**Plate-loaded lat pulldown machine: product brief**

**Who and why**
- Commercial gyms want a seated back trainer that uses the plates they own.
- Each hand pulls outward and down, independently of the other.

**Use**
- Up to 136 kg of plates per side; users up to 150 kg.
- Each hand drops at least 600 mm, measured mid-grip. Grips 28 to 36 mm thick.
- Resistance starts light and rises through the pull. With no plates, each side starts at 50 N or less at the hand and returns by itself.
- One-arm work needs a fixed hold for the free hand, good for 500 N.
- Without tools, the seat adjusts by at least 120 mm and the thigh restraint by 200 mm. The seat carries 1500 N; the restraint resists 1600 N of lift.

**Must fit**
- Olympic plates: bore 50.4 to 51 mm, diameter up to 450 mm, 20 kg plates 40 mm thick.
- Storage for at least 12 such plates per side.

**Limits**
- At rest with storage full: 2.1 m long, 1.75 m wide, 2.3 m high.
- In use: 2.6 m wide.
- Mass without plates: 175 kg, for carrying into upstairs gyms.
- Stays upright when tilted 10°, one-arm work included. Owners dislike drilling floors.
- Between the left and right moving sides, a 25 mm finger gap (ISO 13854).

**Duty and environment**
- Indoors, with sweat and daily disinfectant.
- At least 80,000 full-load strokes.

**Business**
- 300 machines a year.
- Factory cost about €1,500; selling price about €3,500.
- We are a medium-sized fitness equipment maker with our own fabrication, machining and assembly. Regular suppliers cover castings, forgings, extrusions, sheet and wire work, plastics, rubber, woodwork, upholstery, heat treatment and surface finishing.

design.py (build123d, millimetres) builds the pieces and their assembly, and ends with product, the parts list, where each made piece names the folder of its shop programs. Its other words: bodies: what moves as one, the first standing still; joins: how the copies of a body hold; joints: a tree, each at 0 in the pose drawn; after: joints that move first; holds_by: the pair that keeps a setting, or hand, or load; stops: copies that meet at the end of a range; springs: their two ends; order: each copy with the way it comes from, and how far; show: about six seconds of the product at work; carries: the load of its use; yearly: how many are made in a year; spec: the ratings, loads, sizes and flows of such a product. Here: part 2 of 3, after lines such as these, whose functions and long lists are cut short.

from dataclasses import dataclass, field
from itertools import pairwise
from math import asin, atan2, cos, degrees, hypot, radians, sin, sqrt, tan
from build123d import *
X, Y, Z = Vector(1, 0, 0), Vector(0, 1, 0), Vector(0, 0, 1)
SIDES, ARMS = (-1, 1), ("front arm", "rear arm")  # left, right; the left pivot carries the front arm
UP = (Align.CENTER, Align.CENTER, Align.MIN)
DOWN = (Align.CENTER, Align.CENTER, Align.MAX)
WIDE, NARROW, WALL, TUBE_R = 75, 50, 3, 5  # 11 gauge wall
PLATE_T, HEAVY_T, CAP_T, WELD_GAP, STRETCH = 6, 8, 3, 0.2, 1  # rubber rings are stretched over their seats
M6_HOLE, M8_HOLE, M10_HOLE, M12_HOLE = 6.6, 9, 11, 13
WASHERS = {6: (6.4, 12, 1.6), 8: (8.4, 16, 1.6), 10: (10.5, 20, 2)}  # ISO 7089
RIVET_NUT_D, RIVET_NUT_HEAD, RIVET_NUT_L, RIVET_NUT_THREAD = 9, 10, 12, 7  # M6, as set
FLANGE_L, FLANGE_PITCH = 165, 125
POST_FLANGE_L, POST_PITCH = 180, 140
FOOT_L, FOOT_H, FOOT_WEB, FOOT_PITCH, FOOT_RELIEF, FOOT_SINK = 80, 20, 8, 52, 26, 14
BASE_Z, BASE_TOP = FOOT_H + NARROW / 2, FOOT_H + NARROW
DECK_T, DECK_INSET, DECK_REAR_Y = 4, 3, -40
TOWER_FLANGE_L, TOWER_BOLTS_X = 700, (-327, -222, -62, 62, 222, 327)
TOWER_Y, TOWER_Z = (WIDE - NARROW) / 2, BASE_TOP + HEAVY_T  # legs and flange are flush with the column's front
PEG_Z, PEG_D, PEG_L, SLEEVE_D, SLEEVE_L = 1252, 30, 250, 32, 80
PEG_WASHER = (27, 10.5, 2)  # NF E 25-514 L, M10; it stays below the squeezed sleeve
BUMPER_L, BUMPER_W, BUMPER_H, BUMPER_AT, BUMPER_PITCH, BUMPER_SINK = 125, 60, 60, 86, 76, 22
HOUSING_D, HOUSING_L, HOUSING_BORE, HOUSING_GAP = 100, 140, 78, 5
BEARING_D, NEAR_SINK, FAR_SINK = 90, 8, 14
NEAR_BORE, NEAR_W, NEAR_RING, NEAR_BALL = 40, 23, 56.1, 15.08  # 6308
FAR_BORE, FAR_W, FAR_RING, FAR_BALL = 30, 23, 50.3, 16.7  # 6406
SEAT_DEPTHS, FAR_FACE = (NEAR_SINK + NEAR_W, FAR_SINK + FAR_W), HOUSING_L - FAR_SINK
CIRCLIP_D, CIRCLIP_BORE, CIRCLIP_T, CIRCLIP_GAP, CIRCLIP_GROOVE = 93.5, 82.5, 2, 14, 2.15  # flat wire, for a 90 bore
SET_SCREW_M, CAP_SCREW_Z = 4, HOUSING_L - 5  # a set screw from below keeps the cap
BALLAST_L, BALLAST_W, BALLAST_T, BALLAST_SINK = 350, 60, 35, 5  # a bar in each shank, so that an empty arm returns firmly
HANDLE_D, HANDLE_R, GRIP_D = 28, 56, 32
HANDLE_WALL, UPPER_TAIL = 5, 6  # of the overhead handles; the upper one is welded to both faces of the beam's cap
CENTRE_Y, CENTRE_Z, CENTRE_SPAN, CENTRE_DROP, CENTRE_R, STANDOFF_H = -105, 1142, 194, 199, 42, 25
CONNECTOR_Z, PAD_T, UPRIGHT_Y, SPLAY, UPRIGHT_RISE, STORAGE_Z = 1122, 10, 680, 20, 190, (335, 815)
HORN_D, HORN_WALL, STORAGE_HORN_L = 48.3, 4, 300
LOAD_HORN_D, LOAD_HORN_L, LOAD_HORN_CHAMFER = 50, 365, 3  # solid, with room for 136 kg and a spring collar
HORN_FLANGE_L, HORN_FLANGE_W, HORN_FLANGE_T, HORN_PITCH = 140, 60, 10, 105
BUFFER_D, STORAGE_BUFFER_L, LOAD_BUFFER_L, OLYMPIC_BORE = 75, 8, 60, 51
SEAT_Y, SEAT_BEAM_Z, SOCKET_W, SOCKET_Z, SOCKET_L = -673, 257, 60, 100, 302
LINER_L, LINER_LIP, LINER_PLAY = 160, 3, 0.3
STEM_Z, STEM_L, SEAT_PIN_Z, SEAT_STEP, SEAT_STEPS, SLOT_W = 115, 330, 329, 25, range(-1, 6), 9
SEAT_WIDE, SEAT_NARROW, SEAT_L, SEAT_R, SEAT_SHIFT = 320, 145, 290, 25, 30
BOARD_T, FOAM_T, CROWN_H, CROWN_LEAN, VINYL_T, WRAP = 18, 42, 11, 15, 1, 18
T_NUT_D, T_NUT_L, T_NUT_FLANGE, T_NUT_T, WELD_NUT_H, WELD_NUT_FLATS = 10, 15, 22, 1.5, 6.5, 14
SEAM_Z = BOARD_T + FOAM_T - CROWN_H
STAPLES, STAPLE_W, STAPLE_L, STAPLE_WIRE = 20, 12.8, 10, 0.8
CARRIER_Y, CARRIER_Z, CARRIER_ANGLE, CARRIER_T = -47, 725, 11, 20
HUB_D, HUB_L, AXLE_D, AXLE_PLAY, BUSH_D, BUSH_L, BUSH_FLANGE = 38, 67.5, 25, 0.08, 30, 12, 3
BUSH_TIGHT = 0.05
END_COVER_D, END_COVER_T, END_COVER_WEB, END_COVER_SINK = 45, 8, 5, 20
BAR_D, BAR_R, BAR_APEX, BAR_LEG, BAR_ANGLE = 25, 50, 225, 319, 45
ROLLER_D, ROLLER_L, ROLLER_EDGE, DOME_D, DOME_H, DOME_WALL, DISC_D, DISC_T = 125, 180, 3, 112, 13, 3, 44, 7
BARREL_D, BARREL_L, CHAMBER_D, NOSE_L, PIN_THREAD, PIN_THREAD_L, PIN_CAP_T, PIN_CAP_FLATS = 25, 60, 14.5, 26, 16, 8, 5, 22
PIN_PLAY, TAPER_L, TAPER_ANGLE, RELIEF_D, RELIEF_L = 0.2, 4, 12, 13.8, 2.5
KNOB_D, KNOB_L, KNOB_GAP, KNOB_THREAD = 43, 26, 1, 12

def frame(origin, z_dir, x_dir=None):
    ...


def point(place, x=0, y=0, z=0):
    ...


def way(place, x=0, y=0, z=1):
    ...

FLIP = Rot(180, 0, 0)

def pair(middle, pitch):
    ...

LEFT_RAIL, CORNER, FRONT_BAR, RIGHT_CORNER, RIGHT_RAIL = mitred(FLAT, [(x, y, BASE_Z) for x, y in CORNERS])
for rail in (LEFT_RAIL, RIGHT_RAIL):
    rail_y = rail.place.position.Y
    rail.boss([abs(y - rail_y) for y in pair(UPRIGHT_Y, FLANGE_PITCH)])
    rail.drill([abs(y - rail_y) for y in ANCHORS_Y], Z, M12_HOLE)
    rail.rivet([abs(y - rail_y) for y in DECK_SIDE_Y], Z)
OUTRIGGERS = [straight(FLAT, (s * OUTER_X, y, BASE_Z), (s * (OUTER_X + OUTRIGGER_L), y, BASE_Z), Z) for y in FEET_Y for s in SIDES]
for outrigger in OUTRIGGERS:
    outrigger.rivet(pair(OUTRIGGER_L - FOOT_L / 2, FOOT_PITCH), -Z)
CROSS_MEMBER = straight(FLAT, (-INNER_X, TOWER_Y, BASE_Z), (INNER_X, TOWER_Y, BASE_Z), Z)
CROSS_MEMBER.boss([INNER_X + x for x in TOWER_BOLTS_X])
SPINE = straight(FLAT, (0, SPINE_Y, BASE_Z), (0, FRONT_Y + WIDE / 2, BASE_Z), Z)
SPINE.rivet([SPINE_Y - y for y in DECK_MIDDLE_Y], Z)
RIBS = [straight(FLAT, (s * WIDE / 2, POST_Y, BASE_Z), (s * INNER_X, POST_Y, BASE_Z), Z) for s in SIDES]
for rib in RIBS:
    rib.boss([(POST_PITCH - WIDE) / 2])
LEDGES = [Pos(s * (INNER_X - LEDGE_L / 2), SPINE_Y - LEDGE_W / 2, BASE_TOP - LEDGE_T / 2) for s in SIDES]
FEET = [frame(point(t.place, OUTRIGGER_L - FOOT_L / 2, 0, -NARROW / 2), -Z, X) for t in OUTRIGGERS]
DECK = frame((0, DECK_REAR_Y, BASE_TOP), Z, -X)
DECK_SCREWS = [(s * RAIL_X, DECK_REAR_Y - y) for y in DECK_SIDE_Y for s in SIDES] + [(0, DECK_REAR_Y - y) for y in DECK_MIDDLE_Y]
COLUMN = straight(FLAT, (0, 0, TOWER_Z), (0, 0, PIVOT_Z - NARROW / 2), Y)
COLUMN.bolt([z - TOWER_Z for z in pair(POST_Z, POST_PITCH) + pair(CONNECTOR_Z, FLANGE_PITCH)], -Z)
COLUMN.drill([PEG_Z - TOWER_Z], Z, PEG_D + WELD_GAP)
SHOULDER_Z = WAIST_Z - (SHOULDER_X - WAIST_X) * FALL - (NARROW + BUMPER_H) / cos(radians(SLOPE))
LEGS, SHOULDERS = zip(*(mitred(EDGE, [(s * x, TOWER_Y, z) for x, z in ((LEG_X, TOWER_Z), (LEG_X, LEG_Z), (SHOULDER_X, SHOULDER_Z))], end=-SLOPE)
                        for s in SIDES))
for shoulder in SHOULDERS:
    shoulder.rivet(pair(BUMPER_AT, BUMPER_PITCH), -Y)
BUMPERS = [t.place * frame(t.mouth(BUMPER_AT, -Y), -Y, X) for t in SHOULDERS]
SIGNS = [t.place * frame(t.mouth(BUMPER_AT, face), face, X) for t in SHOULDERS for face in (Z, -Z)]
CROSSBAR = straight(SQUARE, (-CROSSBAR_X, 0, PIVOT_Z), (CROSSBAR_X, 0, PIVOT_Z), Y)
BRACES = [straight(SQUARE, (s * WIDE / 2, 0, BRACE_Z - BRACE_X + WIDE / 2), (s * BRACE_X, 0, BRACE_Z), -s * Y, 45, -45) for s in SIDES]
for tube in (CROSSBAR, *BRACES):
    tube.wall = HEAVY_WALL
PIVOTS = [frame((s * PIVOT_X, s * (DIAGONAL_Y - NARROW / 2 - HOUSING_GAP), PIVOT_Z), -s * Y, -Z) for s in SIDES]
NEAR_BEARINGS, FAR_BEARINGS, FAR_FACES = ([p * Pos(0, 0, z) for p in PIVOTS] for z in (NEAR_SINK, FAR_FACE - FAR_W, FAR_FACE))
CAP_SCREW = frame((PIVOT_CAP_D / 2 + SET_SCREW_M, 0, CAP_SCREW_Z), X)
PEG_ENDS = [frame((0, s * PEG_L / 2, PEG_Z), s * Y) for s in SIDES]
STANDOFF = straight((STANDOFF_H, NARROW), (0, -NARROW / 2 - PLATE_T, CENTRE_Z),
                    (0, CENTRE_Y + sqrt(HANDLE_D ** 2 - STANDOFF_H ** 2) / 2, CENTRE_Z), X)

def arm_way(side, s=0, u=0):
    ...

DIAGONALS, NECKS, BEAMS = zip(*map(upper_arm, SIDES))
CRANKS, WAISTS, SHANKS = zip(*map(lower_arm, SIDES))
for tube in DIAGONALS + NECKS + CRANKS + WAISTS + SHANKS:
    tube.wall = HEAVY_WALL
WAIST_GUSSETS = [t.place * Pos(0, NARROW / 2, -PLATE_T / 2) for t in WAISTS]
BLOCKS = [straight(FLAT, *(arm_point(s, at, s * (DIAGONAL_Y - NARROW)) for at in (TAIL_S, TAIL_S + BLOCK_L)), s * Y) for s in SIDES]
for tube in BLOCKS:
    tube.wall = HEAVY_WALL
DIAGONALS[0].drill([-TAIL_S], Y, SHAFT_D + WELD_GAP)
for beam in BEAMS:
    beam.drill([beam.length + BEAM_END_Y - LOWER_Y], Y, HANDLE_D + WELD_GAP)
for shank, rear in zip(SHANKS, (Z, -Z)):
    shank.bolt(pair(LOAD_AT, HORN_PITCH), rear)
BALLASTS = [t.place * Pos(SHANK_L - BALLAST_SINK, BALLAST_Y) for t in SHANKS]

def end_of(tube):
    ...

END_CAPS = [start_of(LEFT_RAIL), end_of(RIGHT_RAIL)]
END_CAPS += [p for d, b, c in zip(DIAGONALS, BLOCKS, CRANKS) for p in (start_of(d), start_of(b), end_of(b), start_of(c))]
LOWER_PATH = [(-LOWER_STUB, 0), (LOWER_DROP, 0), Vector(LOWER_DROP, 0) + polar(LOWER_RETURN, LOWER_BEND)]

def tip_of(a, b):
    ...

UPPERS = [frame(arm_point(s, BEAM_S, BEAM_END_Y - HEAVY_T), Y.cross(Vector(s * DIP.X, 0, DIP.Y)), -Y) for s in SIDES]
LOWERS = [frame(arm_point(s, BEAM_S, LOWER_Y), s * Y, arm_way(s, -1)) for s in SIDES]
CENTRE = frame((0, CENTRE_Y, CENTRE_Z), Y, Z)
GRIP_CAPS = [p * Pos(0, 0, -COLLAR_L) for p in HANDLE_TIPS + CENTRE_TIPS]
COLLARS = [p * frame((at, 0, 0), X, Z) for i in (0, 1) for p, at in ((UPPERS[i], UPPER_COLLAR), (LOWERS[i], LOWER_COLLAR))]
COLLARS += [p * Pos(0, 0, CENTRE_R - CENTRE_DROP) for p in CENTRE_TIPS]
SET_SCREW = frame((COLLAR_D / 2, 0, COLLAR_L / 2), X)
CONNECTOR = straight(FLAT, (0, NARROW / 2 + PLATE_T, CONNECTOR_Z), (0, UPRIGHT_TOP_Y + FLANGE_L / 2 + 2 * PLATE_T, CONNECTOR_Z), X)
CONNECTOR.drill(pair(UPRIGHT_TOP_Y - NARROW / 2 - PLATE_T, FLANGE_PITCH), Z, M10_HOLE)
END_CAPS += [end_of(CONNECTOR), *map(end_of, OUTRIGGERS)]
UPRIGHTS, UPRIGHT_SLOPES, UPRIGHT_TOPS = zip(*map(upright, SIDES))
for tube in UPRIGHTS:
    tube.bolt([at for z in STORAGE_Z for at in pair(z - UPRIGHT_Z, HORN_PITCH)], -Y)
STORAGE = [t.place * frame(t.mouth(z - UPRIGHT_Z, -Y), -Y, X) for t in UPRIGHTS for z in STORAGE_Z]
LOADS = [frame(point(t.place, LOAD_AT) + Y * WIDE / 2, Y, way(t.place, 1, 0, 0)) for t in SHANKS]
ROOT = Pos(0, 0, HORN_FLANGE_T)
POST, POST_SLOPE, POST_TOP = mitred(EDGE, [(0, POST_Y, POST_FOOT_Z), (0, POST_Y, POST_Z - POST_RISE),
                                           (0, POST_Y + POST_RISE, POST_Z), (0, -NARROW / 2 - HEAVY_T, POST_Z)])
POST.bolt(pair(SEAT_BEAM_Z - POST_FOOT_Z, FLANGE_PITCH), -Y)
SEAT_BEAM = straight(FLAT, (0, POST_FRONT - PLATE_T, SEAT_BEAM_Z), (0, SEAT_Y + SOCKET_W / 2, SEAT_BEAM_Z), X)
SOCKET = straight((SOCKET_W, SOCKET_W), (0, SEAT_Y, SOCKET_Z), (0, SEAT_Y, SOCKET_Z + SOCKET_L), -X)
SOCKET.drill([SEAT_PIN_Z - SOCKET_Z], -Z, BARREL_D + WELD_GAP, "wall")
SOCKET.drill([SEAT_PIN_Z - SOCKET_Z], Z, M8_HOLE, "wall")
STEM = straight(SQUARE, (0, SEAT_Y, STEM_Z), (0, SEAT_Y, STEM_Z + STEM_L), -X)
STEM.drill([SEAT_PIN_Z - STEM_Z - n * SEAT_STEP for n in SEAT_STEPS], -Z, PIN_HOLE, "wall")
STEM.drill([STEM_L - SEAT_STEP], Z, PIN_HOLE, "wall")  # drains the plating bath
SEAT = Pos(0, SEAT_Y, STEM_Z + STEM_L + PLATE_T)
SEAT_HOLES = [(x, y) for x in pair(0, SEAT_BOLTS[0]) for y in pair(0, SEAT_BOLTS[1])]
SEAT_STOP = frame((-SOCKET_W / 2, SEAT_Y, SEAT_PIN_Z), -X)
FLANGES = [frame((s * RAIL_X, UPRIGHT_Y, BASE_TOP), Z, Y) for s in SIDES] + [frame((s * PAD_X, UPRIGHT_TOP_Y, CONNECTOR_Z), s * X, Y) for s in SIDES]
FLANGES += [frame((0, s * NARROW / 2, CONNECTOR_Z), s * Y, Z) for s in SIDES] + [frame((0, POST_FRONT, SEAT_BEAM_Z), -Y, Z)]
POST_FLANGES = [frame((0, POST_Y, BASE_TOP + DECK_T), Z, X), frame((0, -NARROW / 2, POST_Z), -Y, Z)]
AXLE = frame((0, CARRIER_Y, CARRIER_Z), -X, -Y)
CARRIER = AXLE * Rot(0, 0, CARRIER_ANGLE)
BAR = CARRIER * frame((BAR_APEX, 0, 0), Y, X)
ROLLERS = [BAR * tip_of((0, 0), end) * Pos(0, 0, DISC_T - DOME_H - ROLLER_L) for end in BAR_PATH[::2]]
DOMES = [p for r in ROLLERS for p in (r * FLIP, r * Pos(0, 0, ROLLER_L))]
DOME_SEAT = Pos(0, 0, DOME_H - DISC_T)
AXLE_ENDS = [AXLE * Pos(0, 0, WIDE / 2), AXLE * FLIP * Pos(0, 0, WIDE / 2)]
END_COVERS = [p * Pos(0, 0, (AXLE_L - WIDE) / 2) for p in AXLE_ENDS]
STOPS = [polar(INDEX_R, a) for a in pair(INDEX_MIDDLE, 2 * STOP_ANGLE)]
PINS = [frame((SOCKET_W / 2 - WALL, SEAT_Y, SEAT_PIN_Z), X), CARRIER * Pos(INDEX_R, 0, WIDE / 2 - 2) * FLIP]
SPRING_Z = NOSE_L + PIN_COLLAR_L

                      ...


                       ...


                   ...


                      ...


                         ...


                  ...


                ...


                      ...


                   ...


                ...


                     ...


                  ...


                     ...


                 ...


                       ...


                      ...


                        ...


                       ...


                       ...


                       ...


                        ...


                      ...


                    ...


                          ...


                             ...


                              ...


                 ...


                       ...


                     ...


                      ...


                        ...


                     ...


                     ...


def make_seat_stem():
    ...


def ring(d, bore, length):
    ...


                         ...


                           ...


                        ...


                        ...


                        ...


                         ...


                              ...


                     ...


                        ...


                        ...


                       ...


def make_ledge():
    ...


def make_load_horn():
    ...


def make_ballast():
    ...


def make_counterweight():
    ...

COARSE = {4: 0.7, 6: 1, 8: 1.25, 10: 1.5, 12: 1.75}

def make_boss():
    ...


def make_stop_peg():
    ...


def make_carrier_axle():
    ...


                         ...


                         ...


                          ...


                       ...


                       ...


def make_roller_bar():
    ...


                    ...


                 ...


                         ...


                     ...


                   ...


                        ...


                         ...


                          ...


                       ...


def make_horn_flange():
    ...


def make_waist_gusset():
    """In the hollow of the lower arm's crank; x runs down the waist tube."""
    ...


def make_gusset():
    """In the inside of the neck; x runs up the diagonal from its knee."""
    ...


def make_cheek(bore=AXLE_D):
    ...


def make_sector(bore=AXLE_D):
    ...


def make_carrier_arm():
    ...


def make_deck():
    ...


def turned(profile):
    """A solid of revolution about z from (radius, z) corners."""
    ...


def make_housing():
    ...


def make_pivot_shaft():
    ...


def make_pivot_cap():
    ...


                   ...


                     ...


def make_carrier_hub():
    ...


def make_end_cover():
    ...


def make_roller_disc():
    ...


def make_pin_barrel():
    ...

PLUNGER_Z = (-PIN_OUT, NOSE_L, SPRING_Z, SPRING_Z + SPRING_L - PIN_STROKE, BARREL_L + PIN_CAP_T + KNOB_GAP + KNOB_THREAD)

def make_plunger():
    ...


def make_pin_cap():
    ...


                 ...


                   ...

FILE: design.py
def dome(inset=0):
    """The roller cover's outside, or with inset the room under it."""
    rim, well, top = DOME_D / 2 - inset, DISC_D / 2 + 1.5 + inset, DOME_H - inset
    hub, floor = BAR_D / 2 + 0.2 + inset, top - DISC_T
    with BuildPart() as part:
        with BuildSketch(Plane.XZ) as section:
            with BuildLine():
                if inset:
                    Polyline((well + 0.2, top), (well, floor), (hub + 0.2, floor), (hub, 0), (rim, 0), (rim - 0.2, 2))
                    TangentArc((well + 0.2, top), (rim - 0.2, 2), tangent=X)
                else:
                    Polyline((well, top), (well - 0.3, floor), (hub + 0.1, floor), (hub, 0), (rim, 0), (rim - 0.1, 4.5))
                    TangentArc((well, top), (rim - 0.1, 4.5), tangent=X)
            make_face()
            corners = section.vertices().filter_by(lambda v: v.Y > 1 and (inset or v.X > hub + 1))
            outside = corners.filter_by(lambda v: v.X > hub + 1 and (abs(v.Y - floor) < 0.01) == bool(inset))
            inside = [v for v in corners if v not in outside]
            fillet(outside, 0.8 + DOME_WALL)
            fillet([section.vertices().sort_by_distance(v)[0] for v in inside], 0.8)
        revolve(axis=Axis.Z)
    return part.part

def make_roller_cover():
    with BuildPart() as part:
        add(dome())
        add(dome(DOME_WALL), mode=Mode.SUBTRACT)
    return part.part


def roller_pad(inset=0):
    with BuildPart() as part:
        with Locations((0, 0, inset)):
            Cylinder(ROLLER_D / 2 - inset, ROLLER_L - 2 * inset, align=UP)
        fillet(part.edges().filter_by(GeomType.CIRCLE), ROLLER_EDGE - inset)
    return part.part


def make_roller_sleeve():
    """A sewn tube, drawn over the foam and gathered under both covers; its seam and puckers aren't drawn"""
    with BuildPart() as part:
        add(roller_pad())
        add(roller_pad(VINYL_T), mode=Mode.SUBTRACT)
        Hole(DOME_D / 2 - WRAP)
    return part.part


def make_seat_liner():
    with BuildPart() as part:
        with BuildSketch():
            RectangleRounded(SOCKET_W - 2 * WALL - LINER_PLAY, SOCKET_W - 2 * WALL - LINER_PLAY, TUBE_R - WALL)
        extrude(amount=-LINER_L)
        with BuildSketch():
            RectangleRounded(SOCKET_W, SOCKET_W, TUBE_R)
        extrude(amount=LINER_LIP)
        with BuildSketch():
            RectangleRounded(NARROW + 2 * LINER_PLAY, NARROW + 2 * LINER_PLAY, TUBE_R)
        extrude(amount=LINER_L, both=True, mode=Mode.SUBTRACT)
        for face, d in ((X, M10_HOLE), (-X, M8_HOLE)):  # for the plunger, and for the stop screw that keeps the liner in
            with Locations(frame((0, 0, SEAT_PIN_Z - SOCKET_Z - SOCKET_L), face)):
                Cylinder(d / 2, SOCKET_W, align=UP, mode=Mode.SUBTRACT)
    return part.part


def seat_outline(grow=0):
    with BuildSketch() as outline:
        half = [(SEAT_WIDE / 2, SEAT_SHIFT - SEAT_L / 2), (SEAT_NARROW / 2, SEAT_SHIFT + SEAT_L / 2)]
        Polygon(*half, *((-x, y) for x, y in reversed(half)), align=None)
        fillet(outline.vertices(), SEAT_R)
        if grow:
            offset(amount=grow)
    return outline.sketch


def cushion(start, grow=0):
    """The pad from start upward; its crown leans in from the seam of the side band."""
    with BuildPart() as part:
        with BuildSketch(Plane.XY.offset(SEAM_Z)) as outline:
            add(seat_outline(grow))
        extrude(amount=CROWN_H + grow, taper=CROWN_LEAN)
        fillet(part.edges().group_by(Axis.Z)[-1], CROWN_H + grow)
        extrude(outline.sketch, start - SEAM_Z)
    return part.part


def make_seat_board():
    with BuildPart() as part:
        extrude(seat_outline(), BOARD_T)
        with Locations(*((x, y, BOARD_T) for x, y in SEAT_HOLES)):
            CounterBoreHole(T_NUT_D / 2, T_NUT_FLANGE / 2 + 1, T_NUT_T)
    return part.part


def make_seat_foam(): return cushion(BOARD_T)


def vinyl(keep):
    """The top panel or the side band; their seam allowances aren't drawn"""
    with BuildPart() as part:
        add(cushion(-VINYL_T, VINYL_T))
        fillet(part.edges().group_by(Axis.Z)[0], VINYL_T)
        add(cushion(0), mode=Mode.SUBTRACT)
        extrude(seat_outline(-WRAP), -VINYL_T, mode=Mode.SUBTRACT)
        split(bisect_by=Plane.XY.offset(SEAM_Z), keep=keep)
    return part.part


def make_seat_cover(): return vinyl(Keep.TOP)
def make_seat_band(): return vinyl(Keep.BOTTOM)


def hem():
    """The places of the staples, round the band's hem under the board."""
    line = seat_outline(-WRAP / 2).wire()
    return [SEAT * frame(line @ (n / STAPLES) - Z * VINYL_T, -Z, line % (n / STAPLES)) for n in range(STAPLES)]


# Bought parts
def hexagon(m, height, length=0, flats=None):
    """A hexagon bolt, or without a length a nut."""
    flats = flats or {8: 13, 10: 16, 12: 18}[m]
    with BuildPart() as part:
        with BuildSketch():
            RegularPolygon(flats / 2, 6, major_radius=False)
        extrude(amount=height)
        if length:
            Cylinder(m / 2, length, align=DOWN)
        else:
            Hole(m / 2)
    return part.part


def make_bolt(m, length): return hexagon(m, {8: 5.3, 10: 6.4, 12: 7.5}[m], length)
def make_washer(m): return ring(WASHERS[m][1], WASHERS[m][0], WASHERS[m][2])


def make_lock_nut():
    with BuildPart() as part:
        add(hexagon(10, 8.4))
        add(turned([(5, 8.4), (7.5, 8.4), (6.4, 11.4), (5, 11.4)]))
    return part.part


def socket_screw(m, length, head, key):
    """head: its (radius, z) corners from the shank outward and up."""
    with BuildPart() as part:
        add(turned([(0, -length), (m / 2, -length), *head, (0, head[-1][1])]))
        with BuildSketch(Plane.XY.offset(head[-1][1])):
            RegularPolygon(key / 2, 6, major_radius=False)
        extrude(amount=-0.35 * m, mode=Mode.SUBTRACT)
    return part.part


def make_button_screw(m, length): return socket_screw(m, length, [(r * m, z * m) for r, z in ((0.5, 0), (0.875, 0), (0.875, 0.08), (0.75, 0.28), (0.4, 0.55))], 0.6 * m)
def make_cap_screw(m, length): return socket_screw(m, length, [(m / 2, 0), (0.75 * m + 0.5, 0), (0.75 * m + 0.5, m)], 0.75 * m)
def make_roller_screw(): return socket_screw(10, 25, [(5, -6.2), (11.2, 0)], 6)
def make_set_screw(length): return socket_screw(SET_SCREW_M, length, [(SET_SCREW_M / 2, 0)], 2)


def bearing_ring(bore, width, ring_d, ball, outer=False):
    """The row of balls is one bead on the inner ring, in the outer ring's race"""
    with BuildPart() as part:
        add(ring(BEARING_D, ring_d + 0.2, width) if outer else ring(ring_d, bore, width))
        with Locations((0, 0, width / 2)):
            Torus((BEARING_D + bore) / 4, ball / 2 + 0.1 * outer, mode=Mode.SUBTRACT if outer else Mode.ADD)
    return part.part


def make_inner_ring(): return bearing_ring(FAR_BORE, FAR_W, FAR_RING, FAR_BALL)
def make_outer_ring(): return bearing_ring(FAR_BORE, FAR_W, FAR_RING, FAR_BALL, outer=True)
def make_near_inner_ring(): return bearing_ring(NEAR_BORE, NEAR_W, NEAR_RING, NEAR_BALL)
def make_near_outer_ring(): return bearing_ring(NEAR_BORE, NEAR_W, NEAR_RING, NEAR_BALL, outer=True)


def make_circlip():
    with BuildPart() as part:
        add(ring(CIRCLIP_D, CIRCLIP_BORE, CIRCLIP_T))
        Box(CIRCLIP_D, CIRCLIP_GAP, CIRCLIP_T, align=(Align.MIN, Align.CENTER, Align.MIN), mode=Mode.SUBTRACT)
    return part.part


def make_staple():
    with BuildPart() as part:
        with Locations((0, 0, STAPLE_WIRE)):
            Box(STAPLE_W, STAPLE_WIRE, STAPLE_L, align=DOWN)
        Box(STAPLE_W - 2 * STAPLE_WIRE, STAPLE_WIRE, STAPLE_L, align=DOWN, mode=Mode.SUBTRACT)
    return part.part

def make_bush():
    bore, seat = AXLE_D / 2, (BUSH_D + BUSH_TIGHT) / 2
    return turned([(bore, -BUSH_L), (seat, -BUSH_L), (seat, 0), (HUB_D / 2, 0), (HUB_D / 2, BUSH_FLANGE), (bore, BUSH_FLANGE)])


def make_plug(d, wall):
    """A thin cup whose three fins bend back in the tube."""
    tip, root = d / 2 - wall + 0.3, d / 2 - wall - 2
    fins = [corner for z in (-3, -7, -11) for corner in ((root, z), (tip, z), (tip, z - 1), (root, z - 1))]
    return turned([(0, 3), (d / 2 - 2, 3), (d / 2, 1.5), (d / 2, 0), (root, 0), *fins[:-1], (root - 1.2, -12), (root - 1.2, 1.5), (0, 1.5)])


def make_rivet_nut():
    body, head, plain = RIVET_NUT_D / 2, RIVET_NUT_HEAD / 2, RIVET_NUT_THREAD - RIVET_NUT_L
    bulge = [(body, -WALL), (body + 1.5, -WALL), (body + 1.5, -WALL - 1.5), (body, -WALL - 1.5)]
    return turned([(3.8, 0), (head, 0), (body, body - head), *bulge, (body, -RIVET_NUT_L), (3, -RIVET_NUT_L), (3, plain), (3.8, plain)])


def make_t_nut():  # without its prongs
    return turned([(4, 0), (T_NUT_FLANGE / 2, 0), (T_NUT_FLANGE / 2, -T_NUT_T), (T_NUT_D / 2, -T_NUT_T), (T_NUT_D / 2, -T_NUT_L), (4, -T_NUT_L)])

def make_knob():
    with BuildPart() as part:
        with BuildSketch(Plane.XZ):
            with BuildLine():
                Polyline((0, KNOB_L), (0, KNOB_THREAD), (4, KNOB_THREAD), (4, 0), (9, 0), (9, 8))
                RadiusArc((9, 8), (KNOB_D / 2, 17), 12)
                Line((KNOB_D / 2, 17), (KNOB_D / 2, 20))
                TangentArc((0, KNOB_L), (KNOB_D / 2, 20), tangent=X)
            make_face()
        revolve(axis=Axis.Z)
    return part.part


def make_weight_plate(d, thickness, grips):
    with BuildPart() as part:
        Cylinder(d / 2, thickness, align=UP)
        fillet(part.edges().filter_by(GeomType.CIRCLE), 7)
        with Locations(Pos(0, 0, -0.8 * thickness), Pos(0, 0, 0.8 * thickness)):
            add(ring(0.84 * d, 2 * OLYMPIC_BORE, thickness), mode=Mode.SUBTRACT)
        Hole(OLYMPIC_BORE / 2)
        if grips:
            with BuildSketch():
                with PolarLocations(0.32 * d, grips, 60):
                    Ellipse(0.09 * d, 0.18 * d)
            extrude(amount=thickness, mode=Mode.SUBTRACT)
    return part.part


def hung(horn, d, buffer, turn=0):
    """A weight plate against the buffer, lying on the horn."""
    return frame(point(horn * ROOT, z=buffer) - Z * (OLYMPIC_BORE - d) / 2, way(horn), Z) * Rot(0, 0, turn)


# Fasteners: for each kind, the stage of assembly and the place of every copy
HARDWARE = {}


def fix(stage, kind, places):
    HARDWARE.setdefault(kind, []).extend((stage, p) for p in places)


def bolt(stage, kind, faces, m=10, grip=0):
    """A washer and a bolt on each face; with a grip, a washer and a lock nut on the far side."""
    lift = Pos(0, 0, WASHERS[m][2])
    fix(stage, f"Washer M{m}", faces)
    fix(stage, kind, [p * lift for p in faces])
    if grip:
        backs = [p * FLIP * Pos(0, 0, grip) for p in faces]
        fix(stage, f"Washer M{m}", backs)
        fix(stage, "Lock nut", [p * lift for p in backs])


def seats(places, pitch, z):
    return [p * Pos(x, 0, z) for p in places for x in pair(0, pitch)]


def places(kind):
    return [p for _, p in HARDWARE[kind]]


WELDED_IN = {"Boss": {"Left rail-1": LEFT_RAIL, "Right rail-1": RIGHT_RAIL, "Cross member-1": CROSS_MEMBER, "Rib-1": RIBS[0], "Rib-2": RIBS[1]},
             "Crush sleeve": {"Column-1": COLUMN, "Upright-1": UPRIGHTS[0], "Upright-2": UPRIGHTS[1], "Post-1": POST},
             "Long crush sleeve": {"Left shank-1": SHANKS[0], "Right shank-1": SHANKS[1]}}
for kind, tubes in WELDED_IN.items():
    for name, tube in tubes.items():
        fix(name, kind, tube.sleeves)
RIVETED = {"Left rail-1": LEFT_RAIL, "Right rail-1": RIGHT_RAIL, "Spine-1": SPINE, "Shoulder-1": SHOULDERS[0], "Shoulder-2": SHOULDERS[1],
           **{f"Outrigger-{n}": tube for n, tube in enumerate(OUTRIGGERS, 1)}}
RIVET_NUTS = [(name, p) for name, tube in RIVETED.items() for p in tube.nuts]
bolt("feet", "Button screw", seats(FEET, FOOT_PITCH, FOOT_WEB), 6)
fix("deck", "Deck screw", [DECK * Pos(x, y, DECK_T) for x, y in DECK_SCREWS])
bolt("bumpers", "Button screw", seats(BUMPERS, BUMPER_PITCH, FOOT_WEB), 6)
bolt("tower", "Base bolt", [Pos(x, TOWER_Y, TOWER_Z) for x in TOWER_BOLTS_X])
bolt("uprights", "Base bolt", seats(FLANGES[:2], FLANGE_PITCH, PLATE_T))
bolt("uprights", "Pad bolt", seats(FLANGES[2:4], FLANGE_PITCH, PLATE_T))
bolt("connector", "Long frame bolt", seats(FLANGES[4:5], FLANGE_PITCH, PLATE_T), grip=2 * PLATE_T + NARROW)
bolt("post", "Base bolt", seats(POST_FLANGES[:1], POST_PITCH, HEAVY_T))
bolt("post top", "Frame bolt", seats(POST_FLANGES[1:], POST_PITCH, HEAVY_T), grip=HEAVY_T + NARROW)
bolt("socket", "Frame bolt", seats(FLANGES[6:], FLANGE_PITCH, PLATE_T), grip=PLATE_T + NARROW)
bolt("storage", "Storage bolt", seats([p * FLIP for p in STORAGE], HORN_PITCH, NARROW))
fix("pegs", "Washer M10 large", PEG_ENDS)
fix("pegs", "Peg bolt", [p * Pos(0, 0, PEG_WASHER[2]) for p in PEG_ENDS])
bolt("seat", "Seat bolt", [SEAT * Pos(x, y, -PLATE_T) * FLIP for x, y in SEAT_HOLES], 8)
for i, stage in enumerate(ARMS):
    fix(stage, "Shaft bolt", [PIVOTS[i] * Pos(0, 0, FAR_FACE + HEAVY_T)])
    fix(stage + " cap", "Short set screw", [PIVOTS[i] * CAP_SCREW])
    bolt(stage + " horn", "Load bolt", seats([LOADS[i] * FLIP], HORN_PITCH, WIDE))
    fix(stage + " grips", "Set screw", [p * SET_SCREW for p in COLLARS[2 * i:2 * i + 2] + GRIP_CAPS[2 * i:2 * i + 2]])
fix("centre grips", "Set screw", [p * SET_SCREW for p in COLLARS[4:] + GRIP_CAPS[4:]])
fix("axle", "Axle screw", [p * Pos(0, 0, END_COVER_WEB) for p in END_COVERS])
fix("sector", "Sector stop", [AXLE_ENDS[0] * Pos(p) * FLIP for p in STOPS])
fix("rollers", "Roller screw", [p * Pos(0, 0, DOME_H) for p in DOMES[1::2]])


def copies(piece, where):
    return [getattr(p, "place", p) * piece for p in where]


if __name__ == "__main__":
    assembly = Compound(children=[
        LEFT_RAIL.place * make_left_rail(),  # Left rail-1
        RIGHT_RAIL.place * make_right_rail(),  # Right rail-1
        *copies(make_corner(), [CORNER, RIGHT_CORNER]),  # Corner
        FRONT_BAR.place * make_front_bar(),  # Front bar-1
        CROSS_MEMBER.place * make_cross_member(),  # Cross member-1
        SPINE.place * make_spine(),  # Spine-1
        *copies(make_rib(), RIBS),  # Rib
        *copies(make_outrigger(), OUTRIGGERS),  # Outrigger
        *copies(make_ledge(), LEDGES),  # Ledge
        *copies(make_end_cap(), END_CAPS),  # End cap
        *copies(make_foot(), FEET),  # Foot
        DECK * make_deck(),  # Deck-1
        Pos(0, TOWER_Y, BASE_TOP) * make_tower_flange(),  # Tower flange-1
        COLUMN.place * make_column(),  # Column-1
        *copies(make_leg(), LEGS),  # Leg
        *copies(make_shoulder(), SHOULDERS),  # Shoulder
        *copies(make_shoulder_cap(), [frame((s * WIDE / 2, TOWER_Y, SHOULDER_Z), s * X, Y) for s in SIDES]),  # Shoulder cap
        CROSSBAR.place * make_crossbar(),  # Crossbar-1
        *copies(make_brace(), BRACES),  # Brace
        *copies(make_housing(), PIVOTS),  # Housing
        frame((0, 0, PEG_Z), Y) * make_stop_peg(),  # Stop peg-1
        *copies(make_stop_sleeve(), [p * FLIP for p in PEG_ENDS]),  # Stop sleeve
        *copies(make_bumper(), BUMPERS),  # Bumper
        *copies(make_sign(), SIGNS),  # Sign
        AXLE_ENDS[0] * make_sector(),  # Sector-1
        AXLE_ENDS[1] * make_cheek(),  # Cheek-1
        *copies(make_flange(), FLANGES),  # Flange
        STANDOFF.place * make_standoff(),  # Standoff-1
        CENTRE * make_centre_handle(),  # Centre handle-1
        *copies(make_centre_grip(), [p * FLIP for p in GRIP_CAPS[4:]]),  # Centre grip
        CONNECTOR.place * make_connector(),  # Connector-1
        *copies(make_connector_pad(), [p * Pos(0, 0, -PAD_T) for p in FLANGES[2:4]]),  # Connector pad
        *copies(make_upright(), UPRIGHTS),  # Upright
        *copies(make_upright_slope(), UPRIGHT_SLOPES),  # Upright slope
        UPRIGHT_TOPS[0].place * make_left_upright_top(),  # Left upright top-1
        UPRIGHT_TOPS[1].place * make_right_upright_top(),  # Right upright top-1
        *copies(make_horn_flange(), LOADS + STORAGE),  # Horn flange
        *copies(make_load_horn(), [p * ROOT for p in LOADS]),  # Load horn
        *copies(make_storage_horn(), [p * ROOT for p in STORAGE]),  # Storage horn
        *copies(make_load_buffer(), [p * ROOT for p in LOADS]),  # Load buffer
        *copies(make_storage_buffer(), [p * ROOT for p in STORAGE]),  # Storage buffer
        *copies(make_plug(HORN_D, HORN_WALL), [p * ROOT * Pos(0, 0, STORAGE_HORN_L) for p in STORAGE]),  # Horn plug
        *copies(make_weight_plate(330, 36, 3), [hung(p, LOAD_HORN_D, LOAD_BUFFER_L, turn) for p, turn in zip(LOADS, (-28, 40))]),  # Load plate
        *copies(make_weight_plate(450, 28, 0), [hung(p, HORN_D, STORAGE_BUFFER_L) for p in STORAGE[::2]]),  # Light plate
        *copies(make_weight_plate(450, 40, 3), [hung(p, HORN_D, STORAGE_BUFFER_L, 10) for p in STORAGE[1::2]]),  # Heavy plate
        *copies(make_diagonal(), DIAGONALS),  # Diagonal
        *copies(make_neck(), NECKS),  # Neck
        BEAMS[0].place * make_front_beam(),  # Front beam-1
        BEAMS[1].place * make_rear_beam(),  # Rear beam-1
        *copies(make_gusset(), [t.place * Pos(t.length, 0, -PLATE_T / 2) for t in DIAGONALS]),  # Gusset
        *copies(make_beam_cap(), map(end_of, BEAMS)),  # Beam cap
        *copies(make_offset_tube(), BLOCKS),  # Offset tube
        *copies(make_crank_tube(), CRANKS),  # Crank tube
        *copies(make_waist_tube(), WAISTS),  # Waist tube
        SHANKS[0].place * make_left_shank(),  # Left shank-1
        SHANKS[1].place * make_right_shank(),  # Right shank-1
        *copies(make_waist_gusset(), WAIST_GUSSETS),  # Waist gusset
        *copies(make_ballast(), BALLASTS),  # Ballast
        *copies(make_counterweight(), map(end_of, SHANKS)),  # Counterweight
        *copies(make_pivot_shaft(), PIVOTS),  # Pivot shaft
        *copies(make_near_inner_ring(), NEAR_BEARINGS),  # Near inner ring
        *copies(make_near_outer_ring(), NEAR_BEARINGS),  # Near outer ring
        *copies(make_inner_ring(), FAR_BEARINGS),  # Inner ring
        *copies(make_outer_ring(), FAR_BEARINGS),  # Outer ring
        *copies(make_circlip(), FAR_FACES),  # Circlip
        *copies(make_retainer(), FAR_FACES),  # Retainer
        *copies(make_pivot_cap(), [p * Pos(0, 0, HOUSING_L) for p in PIVOTS]),  # Pivot cap
        *copies(make_upper_handle(), UPPERS),  # Upper handle
        *copies(make_lower_handle(), LOWERS),  # Lower handle
        *copies(make_upper_grip(), UPPERS),  # Upper grip
        *copies(make_lower_grip(), LOWERS),  # Lower grip
        *copies(make_collar(), COLLARS),  # Collar
        *copies(make_grip_cap(), GRIP_CAPS),  # Grip cap
        *copies(make_plug(HANDLE_D, HANDLE_WALL), [p * tip_of(*LOWER_PATH[1::-1]) for p in LOWERS]),  # Handle plug
        *copies(make_post_flange(), POST_FLANGES),  # Post flange
        POST.place * make_post(),  # Post-1
        POST_SLOPE.place * make_post_slope(),  # Post slope-1
        POST_TOP.place * make_post_top(),  # Post top-1
        SEAT_BEAM.place * make_seat_beam(),  # Seat beam-1
        SOCKET.place * make_seat_socket(),  # Seat socket-1
        Pos(0, SEAT_Y, SOCKET_Z + SOCKET_L) * make_seat_liner(),  # Seat liner-1

        STEM.place * make_seat_stem(),  # Seat stem-1
        SEAT * Pos(0, 0, -PLATE_T) * make_seat_plate(),  # Seat plate-1
        SEAT * make_seat_board(),  # Seat board-1
        *copies(make_t_nut(), [SEAT * Pos(x, y, BOARD_T) for x, y in SEAT_HOLES]),  # T-nut
        SEAT * make_seat_foam(),  # Seat foam-1
        SEAT * make_seat_cover(),  # Seat cover-1
        SEAT * make_seat_band(),  # Seat band-1
        *copies(make_staple(), hem()),  # Staple
        SEAT_STOP * hexagon(8, WELD_NUT_H, flats=WELD_NUT_FLATS),  # Weld nut-1
        SEAT_STOP * Pos(0, 0, WELD_NUT_H) * make_cap_screw(8, 16),  # Seat stop screw-1
        AXLE * make_carrier_axle(),  # Carrier axle-1
        *copies(make_end_cover(), END_COVERS),  # End cover
        AXLE * make_carrier_hub(),  # Carrier hub-1
        *copies(make_bush(), [p * Pos(0, 0, (HUB_L - WIDE) / 2) for p in AXLE_ENDS]),  # Bush

        CARRIER * Pos(0, 0, -CARRIER_T / 2) * make_carrier_arm(),  # Carrier arm-1
        BAR * make_roller_bar(),  # Roller bar-1
        *copies(make_roller_stop(), [p * DOME_SEAT for p in DOMES[::2]]),  # Roller stop
        *copies(make_roller_cover(), DOMES),  # Roller cover
        *copies(make_roller_foam(), [p * Pos(0, 0, VINYL_T) for p in ROLLERS]),  # Roller foam
        *copies(make_roller_sleeve(), ROLLERS),  # Roller sleeve
        *copies(make_roller_disc(), [p * DOME_SEAT for p in DOMES[1::2]]),  # Roller disc
        *copies(make_pin_barrel(), PINS),  # Pin barrel
        *copies(make_plunger(), PINS),  # Plunger
        *copies(make_pin_spring(), [p * Pos(0, 0, SPRING_Z) for p in PINS]),  # Pin spring
        *copies(make_pin_cap(), [p * Pos(0, 0, BARREL_L) for p in PINS]),  # Pin cap
        *copies(make_knob(), [p * Pos(0, 0, PLUNGER_Z[-1] - KNOB_THREAD) for p in PINS]),  # Knob
        *copies(make_boss(), places("Boss")),  # Boss
        *copies(make_crush_sleeve(), [p * FLIP for p in places("Crush sleeve")]),  # Crush sleeve
        *copies(make_long_crush_sleeve(), [p * FLIP for p in places("Long crush sleeve")]),  # Long crush sleeve
        *copies(make_washer(6), places("Washer M6")),  # Washer M6
        *copies(make_washer(8), places("Washer M8")),  # Washer M8
        *copies(make_washer(10), places("Washer M10")),  # Washer M10
        *copies(ring(*PEG_WASHER), places("Washer M10 large")),  # Washer M10 large
        *copies(make_lock_nut(), places("Lock nut")),  # Lock nut
        *copies(make_bolt(10, 75), places("Frame bolt")),  # Frame bolt
        *copies(make_bolt(10, 80), places("Long frame bolt")),  # Long frame bolt
        *copies(make_bolt(10, 30), places("Base bolt")),  # Base bolt
        *copies(make_bolt(10, 25), places("Peg bolt")),  # Peg bolt
        *copies(make_bolt(10, 20), places("Pad bolt")),  # Pad bolt
        *copies(make_bolt(10, 65), places("Storage bolt")),  # Storage bolt
        *copies(make_bolt(10, 90), places("Load bolt")),  # Load bolt
        *copies(make_bolt(12, 25), places("Shaft bolt")),  # Shaft bolt
        *copies(make_bolt(8, 20), places("Seat bolt")),  # Seat bolt
        *copies(make_button_screw(6, 25), places("Button screw")),  # Button screw
        *copies(make_button_screw(6, 16), places("Deck screw")),  # Deck screw
        *copies(make_button_screw(10, 25), places("Axle screw")),  # Axle screw
        *copies(make_cap_screw(8, 8), places("Sector stop")),  # Sector stop
        *copies(make_roller_screw(), places("Roller screw")),  # Roller screw
        *copies(make_set_screw(5), places("Set screw")),  # Set screw
        *copies(make_set_screw(4), places("Short set screw")),  # Short set screw
        *copies(make_rivet_nut(), [p for _, p in RIVET_NUTS]),  # Rivet nut
    ])

# The product
BLACK, STEEL, S355 = "#2c2e31 paint", "mild steel S235", "structural steel S355"
MADE = {
    (STEEL, BLACK): "Left rail, Right rail, Corner, Front bar, Cross member, Spine, Rib, Outrigger, Ledge, End cap, Shoulder cap, Standoff, "
                    "Centre handle, Connector, Connector pad, Upright, Upright slope, Left upright top, Right upright top, Counterweight, "
                    "Post flange, Post, Post slope, Post top, Seat beam, Seat socket, Roller stop, Boss, Crush sleeve, Long crush sleeve",
    (S355, BLACK): "Tower flange, Column, Leg, Shoulder, Crossbar, Brace, Housing, Diagonal, Neck, Front beam, Rear beam, Gusset, Beam cap, "
                   "Offset tube, Crank tube, Waist tube, Left shank, Right shank, Upper handle, Lower handle, Roller bar, "
                   "Flange, Sector, Cheek, Carrier hub, Carrier arm, Pin barrel, Waist gusset, Pivot shaft, Stop peg",
    (S355, "chrome"): "Horn flange",
    (S355, "zinc steel"): "Retainer",
    (STEEL, "chrome"): "Load horn, Storage horn, Seat stem, Seat plate",
    (STEEL, "steel"): "Ballast",
    ("alloy steel 42CrMo4", "zinc steel"): "Plunger",
    ("steel C45", "zinc steel"): "Carrier axle",
    ("free-cutting steel 11SMnPb30", "zinc steel"): "Pin cap",
    ("spring steel", "steel"): "Pin spring",
    ("aluminium 6061-T6", "aluminium"): "Pivot cap, Collar, Grip cap, Roller disc",
    ("aluminium 6061-T6", "black paint"): "End cover",
    ("aluminium 5052-H32", BLACK): "Deck",
    ("rubber EPDM", "black rubber"): "Foot, Bumper, Load buffer, Storage buffer, Centre grip",
    ("TPU", "black plastic"): "Stop sleeve",
    ("ABS", "#38393c plastic"): "Roller cover",
    ("plywood", "plywood"): "Seat board",
    ("foam", "grey foam"): "Seat foam, Roller foam",
    ("fabric", "#1b1b1d plastic"): "Seat cover, Seat band, Roller sleeve",  # vinyl-coated, cut by knife
}
STANDARD = {
    "Washer M6": "ISO7089 M6", "Washer M8": "ISO7089 M8", "Washer M10": "ISO7089 M10", "Base bolt": "ISO4017 M10x30", "Peg bolt": "ISO4017 M10x25",
    "Lock nut": "ISO7040 M10", "Frame bolt": "ISO4017 M10x75", "Long frame bolt": "ISO4017 M10x80", "Pad bolt": "ISO4017 M10x20",
    "Storage bolt": "ISO4017 M10x65", "Load bolt": "ISO4017 M10x90", "Shaft bolt": "ISO4017 M12x25", "Seat bolt": "ISO4017 M8x20",
    "Button screw": "ISO7380 M6x25", "Axle screw": "ISO7380 M10x25", "Sector stop": "ISO4762 M8x8", "Roller screw": "ISO10642 M10x25",
    "Set screw": "ISO4026 M4x5", "Short set screw": "ISO4026 M4x4", "Seat stop screw": "ISO4762 M8x16", "Deck screw": "ISO7380 M6x16",
}


def thread(male, d, start, end, pitch=None):
    return [{"male": male, "d": d, "pitch": pitch or COARSE[d], "from": [0, 0, start], "to": [0, 0, end]}]


def olympic(name, grams, material="cast iron"):
    return {"bought": f"Olympic {name}", "material": material, "finish": "#232426 rubber", "grams": grams, "prop": True}


pieces = {name: {"folder": name.lower().replace(" ", "_"), "material": material, "finish": finish}
          for (material, finish), names in MADE.items() for name in names.split(", ")}
pieces |= {name: {"bought": size, "finish": "zinc steel"} for name, size in STANDARD.items()}
pieces |= {
    **{name: {"bought": "ball bearing 6406-2RS", "material": "bearing steel 100Cr6", "finish": "steel", "grams": grams}
       for name, grams in (("Inner ring", 360), ("Outer ring", 380))},
    **{name: {"bought": "ball bearing 6308-2RS", "material": "bearing steel 100Cr6", "finish": "steel", "grams": grams}
       for name, grams in (("Near inner ring", 290), ("Near outer ring", 340))},
    # The long grips are straight extruded sleeve off the roll, 1 undersize; they are blown on round the bends, and are drawn as they then lie
    **{name: {"bought": f"EPDM grip sleeve 27 x 2.5, {length} long", "material": "rubber EPDM", "finish": "black rubber", "grams": grams}
       for name, length, grams in (("Upper grip", 650, 170), ("Lower grip", 595, 160))},
    "Circlip": {"bought": "internal snap ring for a 90 bore, flat wire 5.5 x 2", "material": "spring steel", "finish": "blackened steel", "grams": 23, "flexible": True},
    "Washer M10 large": {"bought": "washer NF E 25-514 L M10, 27 x 2", "material": STEEL, "finish": "zinc steel", "grams": 8},
    "Sign": {"bought": "hand-crushing sign ISO 7010 W024, self-adhesive, 80 x 38", "material": "aluminium 5052-H32", "finish": "#f5c400 paint", "grams": 8},
    "Staple": {"bought": "upholstery staple 12.8 x 10", "material": STEEL, "finish": "zinc steel", "grams": 0.2},
    "Rivet nut": {"bought": "blind rivet nut M6, small countersunk head, grip 0.5 to 3", "material": STEEL, "finish": "zinc steel", "grams": 3, "set": True,
                  "threads": thread(False, 6, RIVET_NUT_THREAD - RIVET_NUT_L, -RIVET_NUT_L)},
    "Bush": {"bought": "flanged bronze bush 25 x 30 x 15", "material": "sintered bronze", "finish": "bronze", "grams": 35},
    "Horn plug": {"bought": "ribbed tube plug 48.3 x 4", "material": "LDPE", "finish": "black plastic", "grams": 8, "flexible": True},
    "Handle plug": {"bought": "ribbed tube plug 28 x 5", "material": "LDPE", "finish": "black plastic", "grams": 3, "flexible": True},
    "T-nut": {"bought": "pronged T-nut M8 x 15", "material": STEEL, "finish": "zinc steel", "grams": 7, "threads": thread(False, 8, 0, -T_NUT_L)},
    "Weld nut": {"bought": "weld nut DIN 929 M8", "material": STEEL, "finish": BLACK, "grams": 5, "threads": thread(False, 8, 0, WELD_NUT_H)},
    "Seat liner": {"bought": "telescopic tube sleeve 60 to 50", "material": "acetal (POM)", "finish": "black plastic", "grams": 80},
    "Knob": {"bought": "mushroom knob 43, M8 brass insert", "material": "bakelite", "finish": "black plastic", "grams": 22, "threads": thread(False, 8, 0, KNOB_THREAD)},
    "Load plate": olympic("grip plate 25 lb", 11340), "Light plate": olympic("bumper plate 10 lb", 4540, "rubber"), "Heavy plate": olympic("grip plate 45 lb", 20400),
}
pieces["Plunger"]["threads"] = thread(True, 8, PLUNGER_Z[-1], PLUNGER_Z[-1] - KNOB_THREAD)
pieces["Pin cap"]["threads"] = thread(True, PIN_THREAD, -PIN_THREAD_L, -RELIEF_L, 1.5)
pieces["Pin barrel"]["threads"] = thread(False, PIN_THREAD, BARREL_L, BARREL_L - PIN_THREAD_L, 1.5)

# Screws without a lock nut, the pin caps and the knobs are set with thread locker, which is no join here
# Each weldment is finished and coated on its own before anything is bolted, pressed or slipped on; the order lists it where it is used
joins, order = [], []


def named(piece, *numbers):
    return [f"{piece}-{n}" for n in numbers]


def put(what, side=Z, travel=100, join=None, *to):
    """A step of assembly, and the joins that it makes."""
    joins.extend([what, other, join] for other in to)
    return {"put": [what] if isinstance(what, str) else what, "from": list(side), "travel": travel}


def weld(what, side, *to, travel=100):  # MIG all round; the beads aren't drawn
    return put(what, side, travel, "weld", *to)


def slip(what, handle, join=None):
    joins.extend([[what, handle, join]] if join else [])
    return {"put": [what], "along": handle}


def fasten(stage, *detour):
    """The washers, then the screws, then the nuts of a stage, each along its own axis."""
    steps = {}
    for kind in sorted(HARDWARE, key=lambda kind: ("nut" in kind) - ("Washer" in kind)):
        for n, (at, place) in enumerate(HARDWARE[kind], 1):
            if at == stage:
                steps.setdefault((kind, tuple(round(v, 4) for v in way(place))), []).append(f"{kind}-{n}")
    length = lambda kind: int(STANDARD.get(kind, "").partition("x")[2] or 20)
    return [{"put": names, "path": [Vector(side) * detour[0], detour[1]]} if detour and kind == detour[2] else put(names, side, length(kind) + 2)
            for (kind, side), names in steps.items()]


def rivet_nuts(*tubes):
    return [put(f"Rivet nut-{n}", way(p), RIVET_NUT_L + 2, "stake", tube) for n, (tube, p) in enumerate(RIVET_NUTS, 1) if tube in tubes]


def welded_in(*tubes):
    return [weld(f"{kind}-{n}", way(p), tube, travel=WIDE) for kind in WELDED_IN for n, (tube, p) in enumerate(HARDWARE[kind], 1) if tube in tubes]


def mount(name, steps, side=Z, travel=100):
    """Builds a group aside and brings it in."""
    return [{"group": name, "steps": steps}, put("@" + name, side, travel)]


def members(steps):
    return [name for step in steps for name in step.get("put") or members(step["steps"]) if name[0] != "@"]


def grips(numbers, handles, sleeves, stage):
    collars, rest = [], []
    for n, handle, sleeve in zip(numbers, handles, sleeves):
        collar, tip = f"Collar-{n}", way(GRIP_CAPS[n - 1])
        collars += [put(collar, tip, CENTRE_DROP) if "Centre" in handle else slip(collar, handle)]
        rest += [slip(sleeve, handle, "press"), put(f"Grip cap-{n}", tip, 20)]
    return collars + rest + fasten(stage)


def arm(n, name, beam, shank):
    """The weldment with its grips."""
    side = SIDES[n - 1]
    up, out, inward = arm_way(side, s=1), arm_way(side, u=1), -side * Y
    diagonal, neck, offset_tube, crank, waist, upper, lower = (f"{piece}-{n}" for piece in (
        "Diagonal", "Neck", "Offset tube", "Crank tube", "Waist tube", "Upper handle", "Lower handle"))
    caps = named("End cap", *range(4 * n - 1, 4 * n + 3))
    tip = way(end_of(SHANKS[n - 1]))
    joins.append([f"Beam cap-{n}", beam, "weld"])
    return [put(diagonal), weld(f"Pivot shaft-{n}", inward, diagonal), weld(neck, out, diagonal), weld(beam, out, neck),
            weld(f"Gusset-{n}", -Y, diagonal, neck, beam), *mount(f"upper handle {n}", [put(f"Beam cap-{n}"), weld(upper, -Y, f"Beam cap-{n}")], -Y),
            weld(caps[0], -up, diagonal), weld(offset_tube, inward, diagonal), weld(caps[1], -up, offset_tube), weld(caps[2], up, offset_tube, travel=20),
            weld(crank, inward, offset_tube), weld(caps[3], out, crank), weld(waist, inward, crank), weld(shank, inward, waist),
            weld(f"Waist gusset-{n}", inward, crank, waist, shank), weld(f"Ballast-{n}", tip, shank, travel=BALLAST_L + 10), *welded_in(shank),
            weld(f"Counterweight-{n}", tip, shank), weld(lower, -up, beam),
            *grips((2 * n - 1, 2 * n), (upper, lower), (f"Upper grip-{n}", f"Lower grip-{n}"), name + " grips"),
            put(f"Handle plug-{n}", up, 20, "press", lower)]


def horn(n, kind, number, place):
    tube, flange = f"{kind} horn-{number}", f"Horn flange-{n}"
    steps = [put(flange), weld(tube, way(place), flange), put(f"{kind} buffer-{number}", way(place), LOAD_HORN_L + 10, "press", tube)]
    if kind == "Storage":
        steps += [put(f"Horn plug-{number}", way(place), 20, "press", tube)]
    return mount(tube, steps, way(place), 30)


def pop_pin(n):
    return [put(f"{piece}-{n}", way(PINS[n - 1]), travel) for piece, travel in (("Plunger", 80), ("Pin spring", 60), ("Pin cap", 30), ("Knob", 20))]


def roller(n):
    out, foam = way(ROLLERS[n - 1]), f"Roller foam-{n}"
    joins.append([f"Roller sleeve-{n}", foam, "glue"])
    return [put(f"Roller cover-{2 * n - 1}", out, 220), *mount(f"roller {n}", [put(foam), put(f"Roller sleeve-{n}", out, 200)], out, 200),
            put(f"Roller cover-{2 * n}", out, 20), put(f"Roller disc-{n}", out, 20)]


# Base
order += [put("Left rail-1"), weld("Corner-1", Z, "Left rail-1"), weld("Front bar-1", Z, "Corner-1"), weld("Corner-2", Z, "Front bar-1"),
          weld("Right rail-1", Z, "Corner-2"), weld("Cross member-1", Z, "Left rail-1", "Right rail-1"), weld("Spine-1", Z, "Cross member-1", "Front bar-1"),
          weld("Rib-1", Z, "Spine-1", "Left rail-1"), weld("Rib-2", Z, "Spine-1", "Right rail-1"),
          weld("Ledge-1", Z, "Cross member-1"), weld("Ledge-2", Z, "Cross member-1"), weld("End cap-1", Y, "Left rail-1"), weld("End cap-2", Y, "Right rail-1"),
          *(weld(f"Outrigger-{n}", way(end_of(t)), rail) for n, (t, rail) in enumerate(zip(OUTRIGGERS, 2 * ["Left rail-1", "Right rail-1"]), 1)),
          *(weld(f"End cap-{n + 11}", way(end_of(t)), f"Outrigger-{n}") for n, t in enumerate(OUTRIGGERS, 1)),
          *welded_in(*WELDED_IN["Boss"]), *rivet_nuts("Left rail-1", "Right rail-1", "Spine-1", *named("Outrigger", 1, 2, 3, 4)),
          put(named("Foot", 1, 2, 3, 4), -Z), *fasten("feet"), put("Deck-1"), *fasten("deck")]

# Tower and bearings
tower = [put("Tower flange-1"), weld("Column-1", Z, "Tower flange-1"), weld("Stop peg-1", Y, "Column-1", travel=160), weld("Crossbar-1", Z, "Column-1"),
         weld("Sector-1", -X, "Column-1"), weld("Cheek-1", X, "Column-1"), *welded_in("Column-1")]
for n, side in enumerate(SIDES, 1):
    tower += [weld(f"Shoulder cap-{n}", side * X, "Column-1"), weld(f"Leg-{n}", Z, "Tower flange-1"), weld(f"Shoulder-{n}", Y, f"Leg-{n}", f"Shoulder cap-{n}"),
              weld(f"Brace-{n}", Y, "Column-1", "Crossbar-1"), weld(f"Housing-{n}", side * X, "Crossbar-1")]
order += mount("tower", tower + rivet_nuts("Shoulder-1", "Shoulder-2")) + fasten("tower") + fasten("sector")
for n, side in enumerate(SIDES, 1):
    order += [put(f"Bumper-{n}", way(BUMPERS[n - 1])), put(f"Stop sleeve-{n}", side * Y, 100, "press", "Stop peg-1"),
              put([f"Near outer ring-{n}", f"Near inner ring-{n}"], side * Y, 40), put([f"Outer ring-{n}", f"Inner ring-{n}"], -side * Y, 40),
              put(f"Circlip-{n}", -side * Y, 20, "snap", f"Housing-{n}")]
    joins += [[name, f"Housing-{n}", "press"] for name in (f"Near outer ring-{n}", f"Outer ring-{n}")]
order += fasten("bumpers") + fasten("pegs")
order += [put(f"Sign-{n}", way(p), 50, "glue", f"Shoulder-{(n + 1) // 2}") for n, p in enumerate(SIGNS, 1)]

# Arms
bodies = {"frame": []}
for n, name, beam, shank in ((2, "rear arm", "Rear beam-1", "Right shank-1"), (1, "front arm", "Front beam-1", "Left shank-1")):
    free_end = -SIDES[n - 1] * Y
    steps = mount(name, arm(n, name, beam, shank), -free_end, HOUSING_L) + [put(f"Retainer-{n}", free_end, 30)] + fasten(name)
    steps += horn(n, "Load", n, LOADS[n - 1]) + fasten(name + " horn")
    order += steps + [put(f"Pivot cap-{n}", free_end, 20)] + fasten(name + " cap", 20, SIDES[n - 1] * X * 600, "Short set screw")
    bodies[name] = members(steps) + [f"Near inner ring-{n}", f"Inner ring-{n}", f"Load plate-{n}"]

# Centre handle, connector and plate storage
order += mount("centre handle", [put("Flange-5"), weld("Standoff-1", -Y, "Flange-5"), weld("Centre handle-1", -Y, "Standoff-1"),
                                 *grips((5, 6), 2 * ["Centre handle-1"], named("Centre grip", 1, 2), "centre grips")], -Y)
order += mount("connector", [put("Connector-1"), weld("Flange-6", -Y, "Connector-1"), weld("End cap-11", Y, "Connector-1"),
                             weld("Connector pad-1", -X, "Connector-1"), weld("Connector pad-2", X, "Connector-1")], Y) + fasten("connector")
for n, top in ((1, "Left upright top-1"), (2, "Right upright top-1")):
    order += mount(f"upright {n}", [put(f"Flange-{n}"), weld(f"Upright-{n}", Z, f"Flange-{n}"), weld(f"Upright slope-{n}", Z, f"Upright-{n}"),
                                    weld(top, Z, f"Upright slope-{n}"), weld(f"Flange-{n + 2}", Z, top), *welded_in(f"Upright-{n}")], SIDES[n - 1] * X)
order += fasten("uprights")
for n, place in enumerate(STORAGE, 1):
    order += horn(n + 2, "Storage", n, place)
order += fasten("storage")

# Thigh rollers
carrier = [put("Carrier arm-1"), weld("Carrier hub-1", X, "Carrier arm-1"), weld("Pin barrel-2", X, "Carrier arm-1"),
           weld("Roller bar-1", way(CARRIER, 1, 0, 0), "Carrier arm-1"), *(weld(f"Roller stop-{n}", way(ROLLERS[n - 1]), "Roller bar-1", travel=220) for n in (1, 2)),
           put("Bush-1", -X, 20, "press", "Carrier hub-1"), put("Bush-2", X, 20, "press", "Carrier hub-1"), *roller(1), *roller(2), *fasten("rollers")]

bodies["carrier"] = members(carrier) + ["Pin spring-2", "Pin cap-2"]
order += mount("carrier", carrier, -Y, 200) + [put("Carrier axle-1", X), put("End cover-1", -X, 20), put("End cover-2", X, 20)]
order += fasten("axle", 30, -Z * 200, "Axle screw") + pop_pin(2)

# Front post and seat
order += mount("post", [put("Post flange-1"), weld("Post-1", Z, "Post flange-1"), weld("Post slope-1", X, "Post-1"), weld("Post top-1", X, "Post slope-1"),
                        weld("Post flange-2", Y, "Post top-1"), *welded_in("Post-1")], Vector(0, -1, 0.1).normalized(), 400)
order += fasten("post") + fasten("post top", 170, X * 300, "Frame bolt")
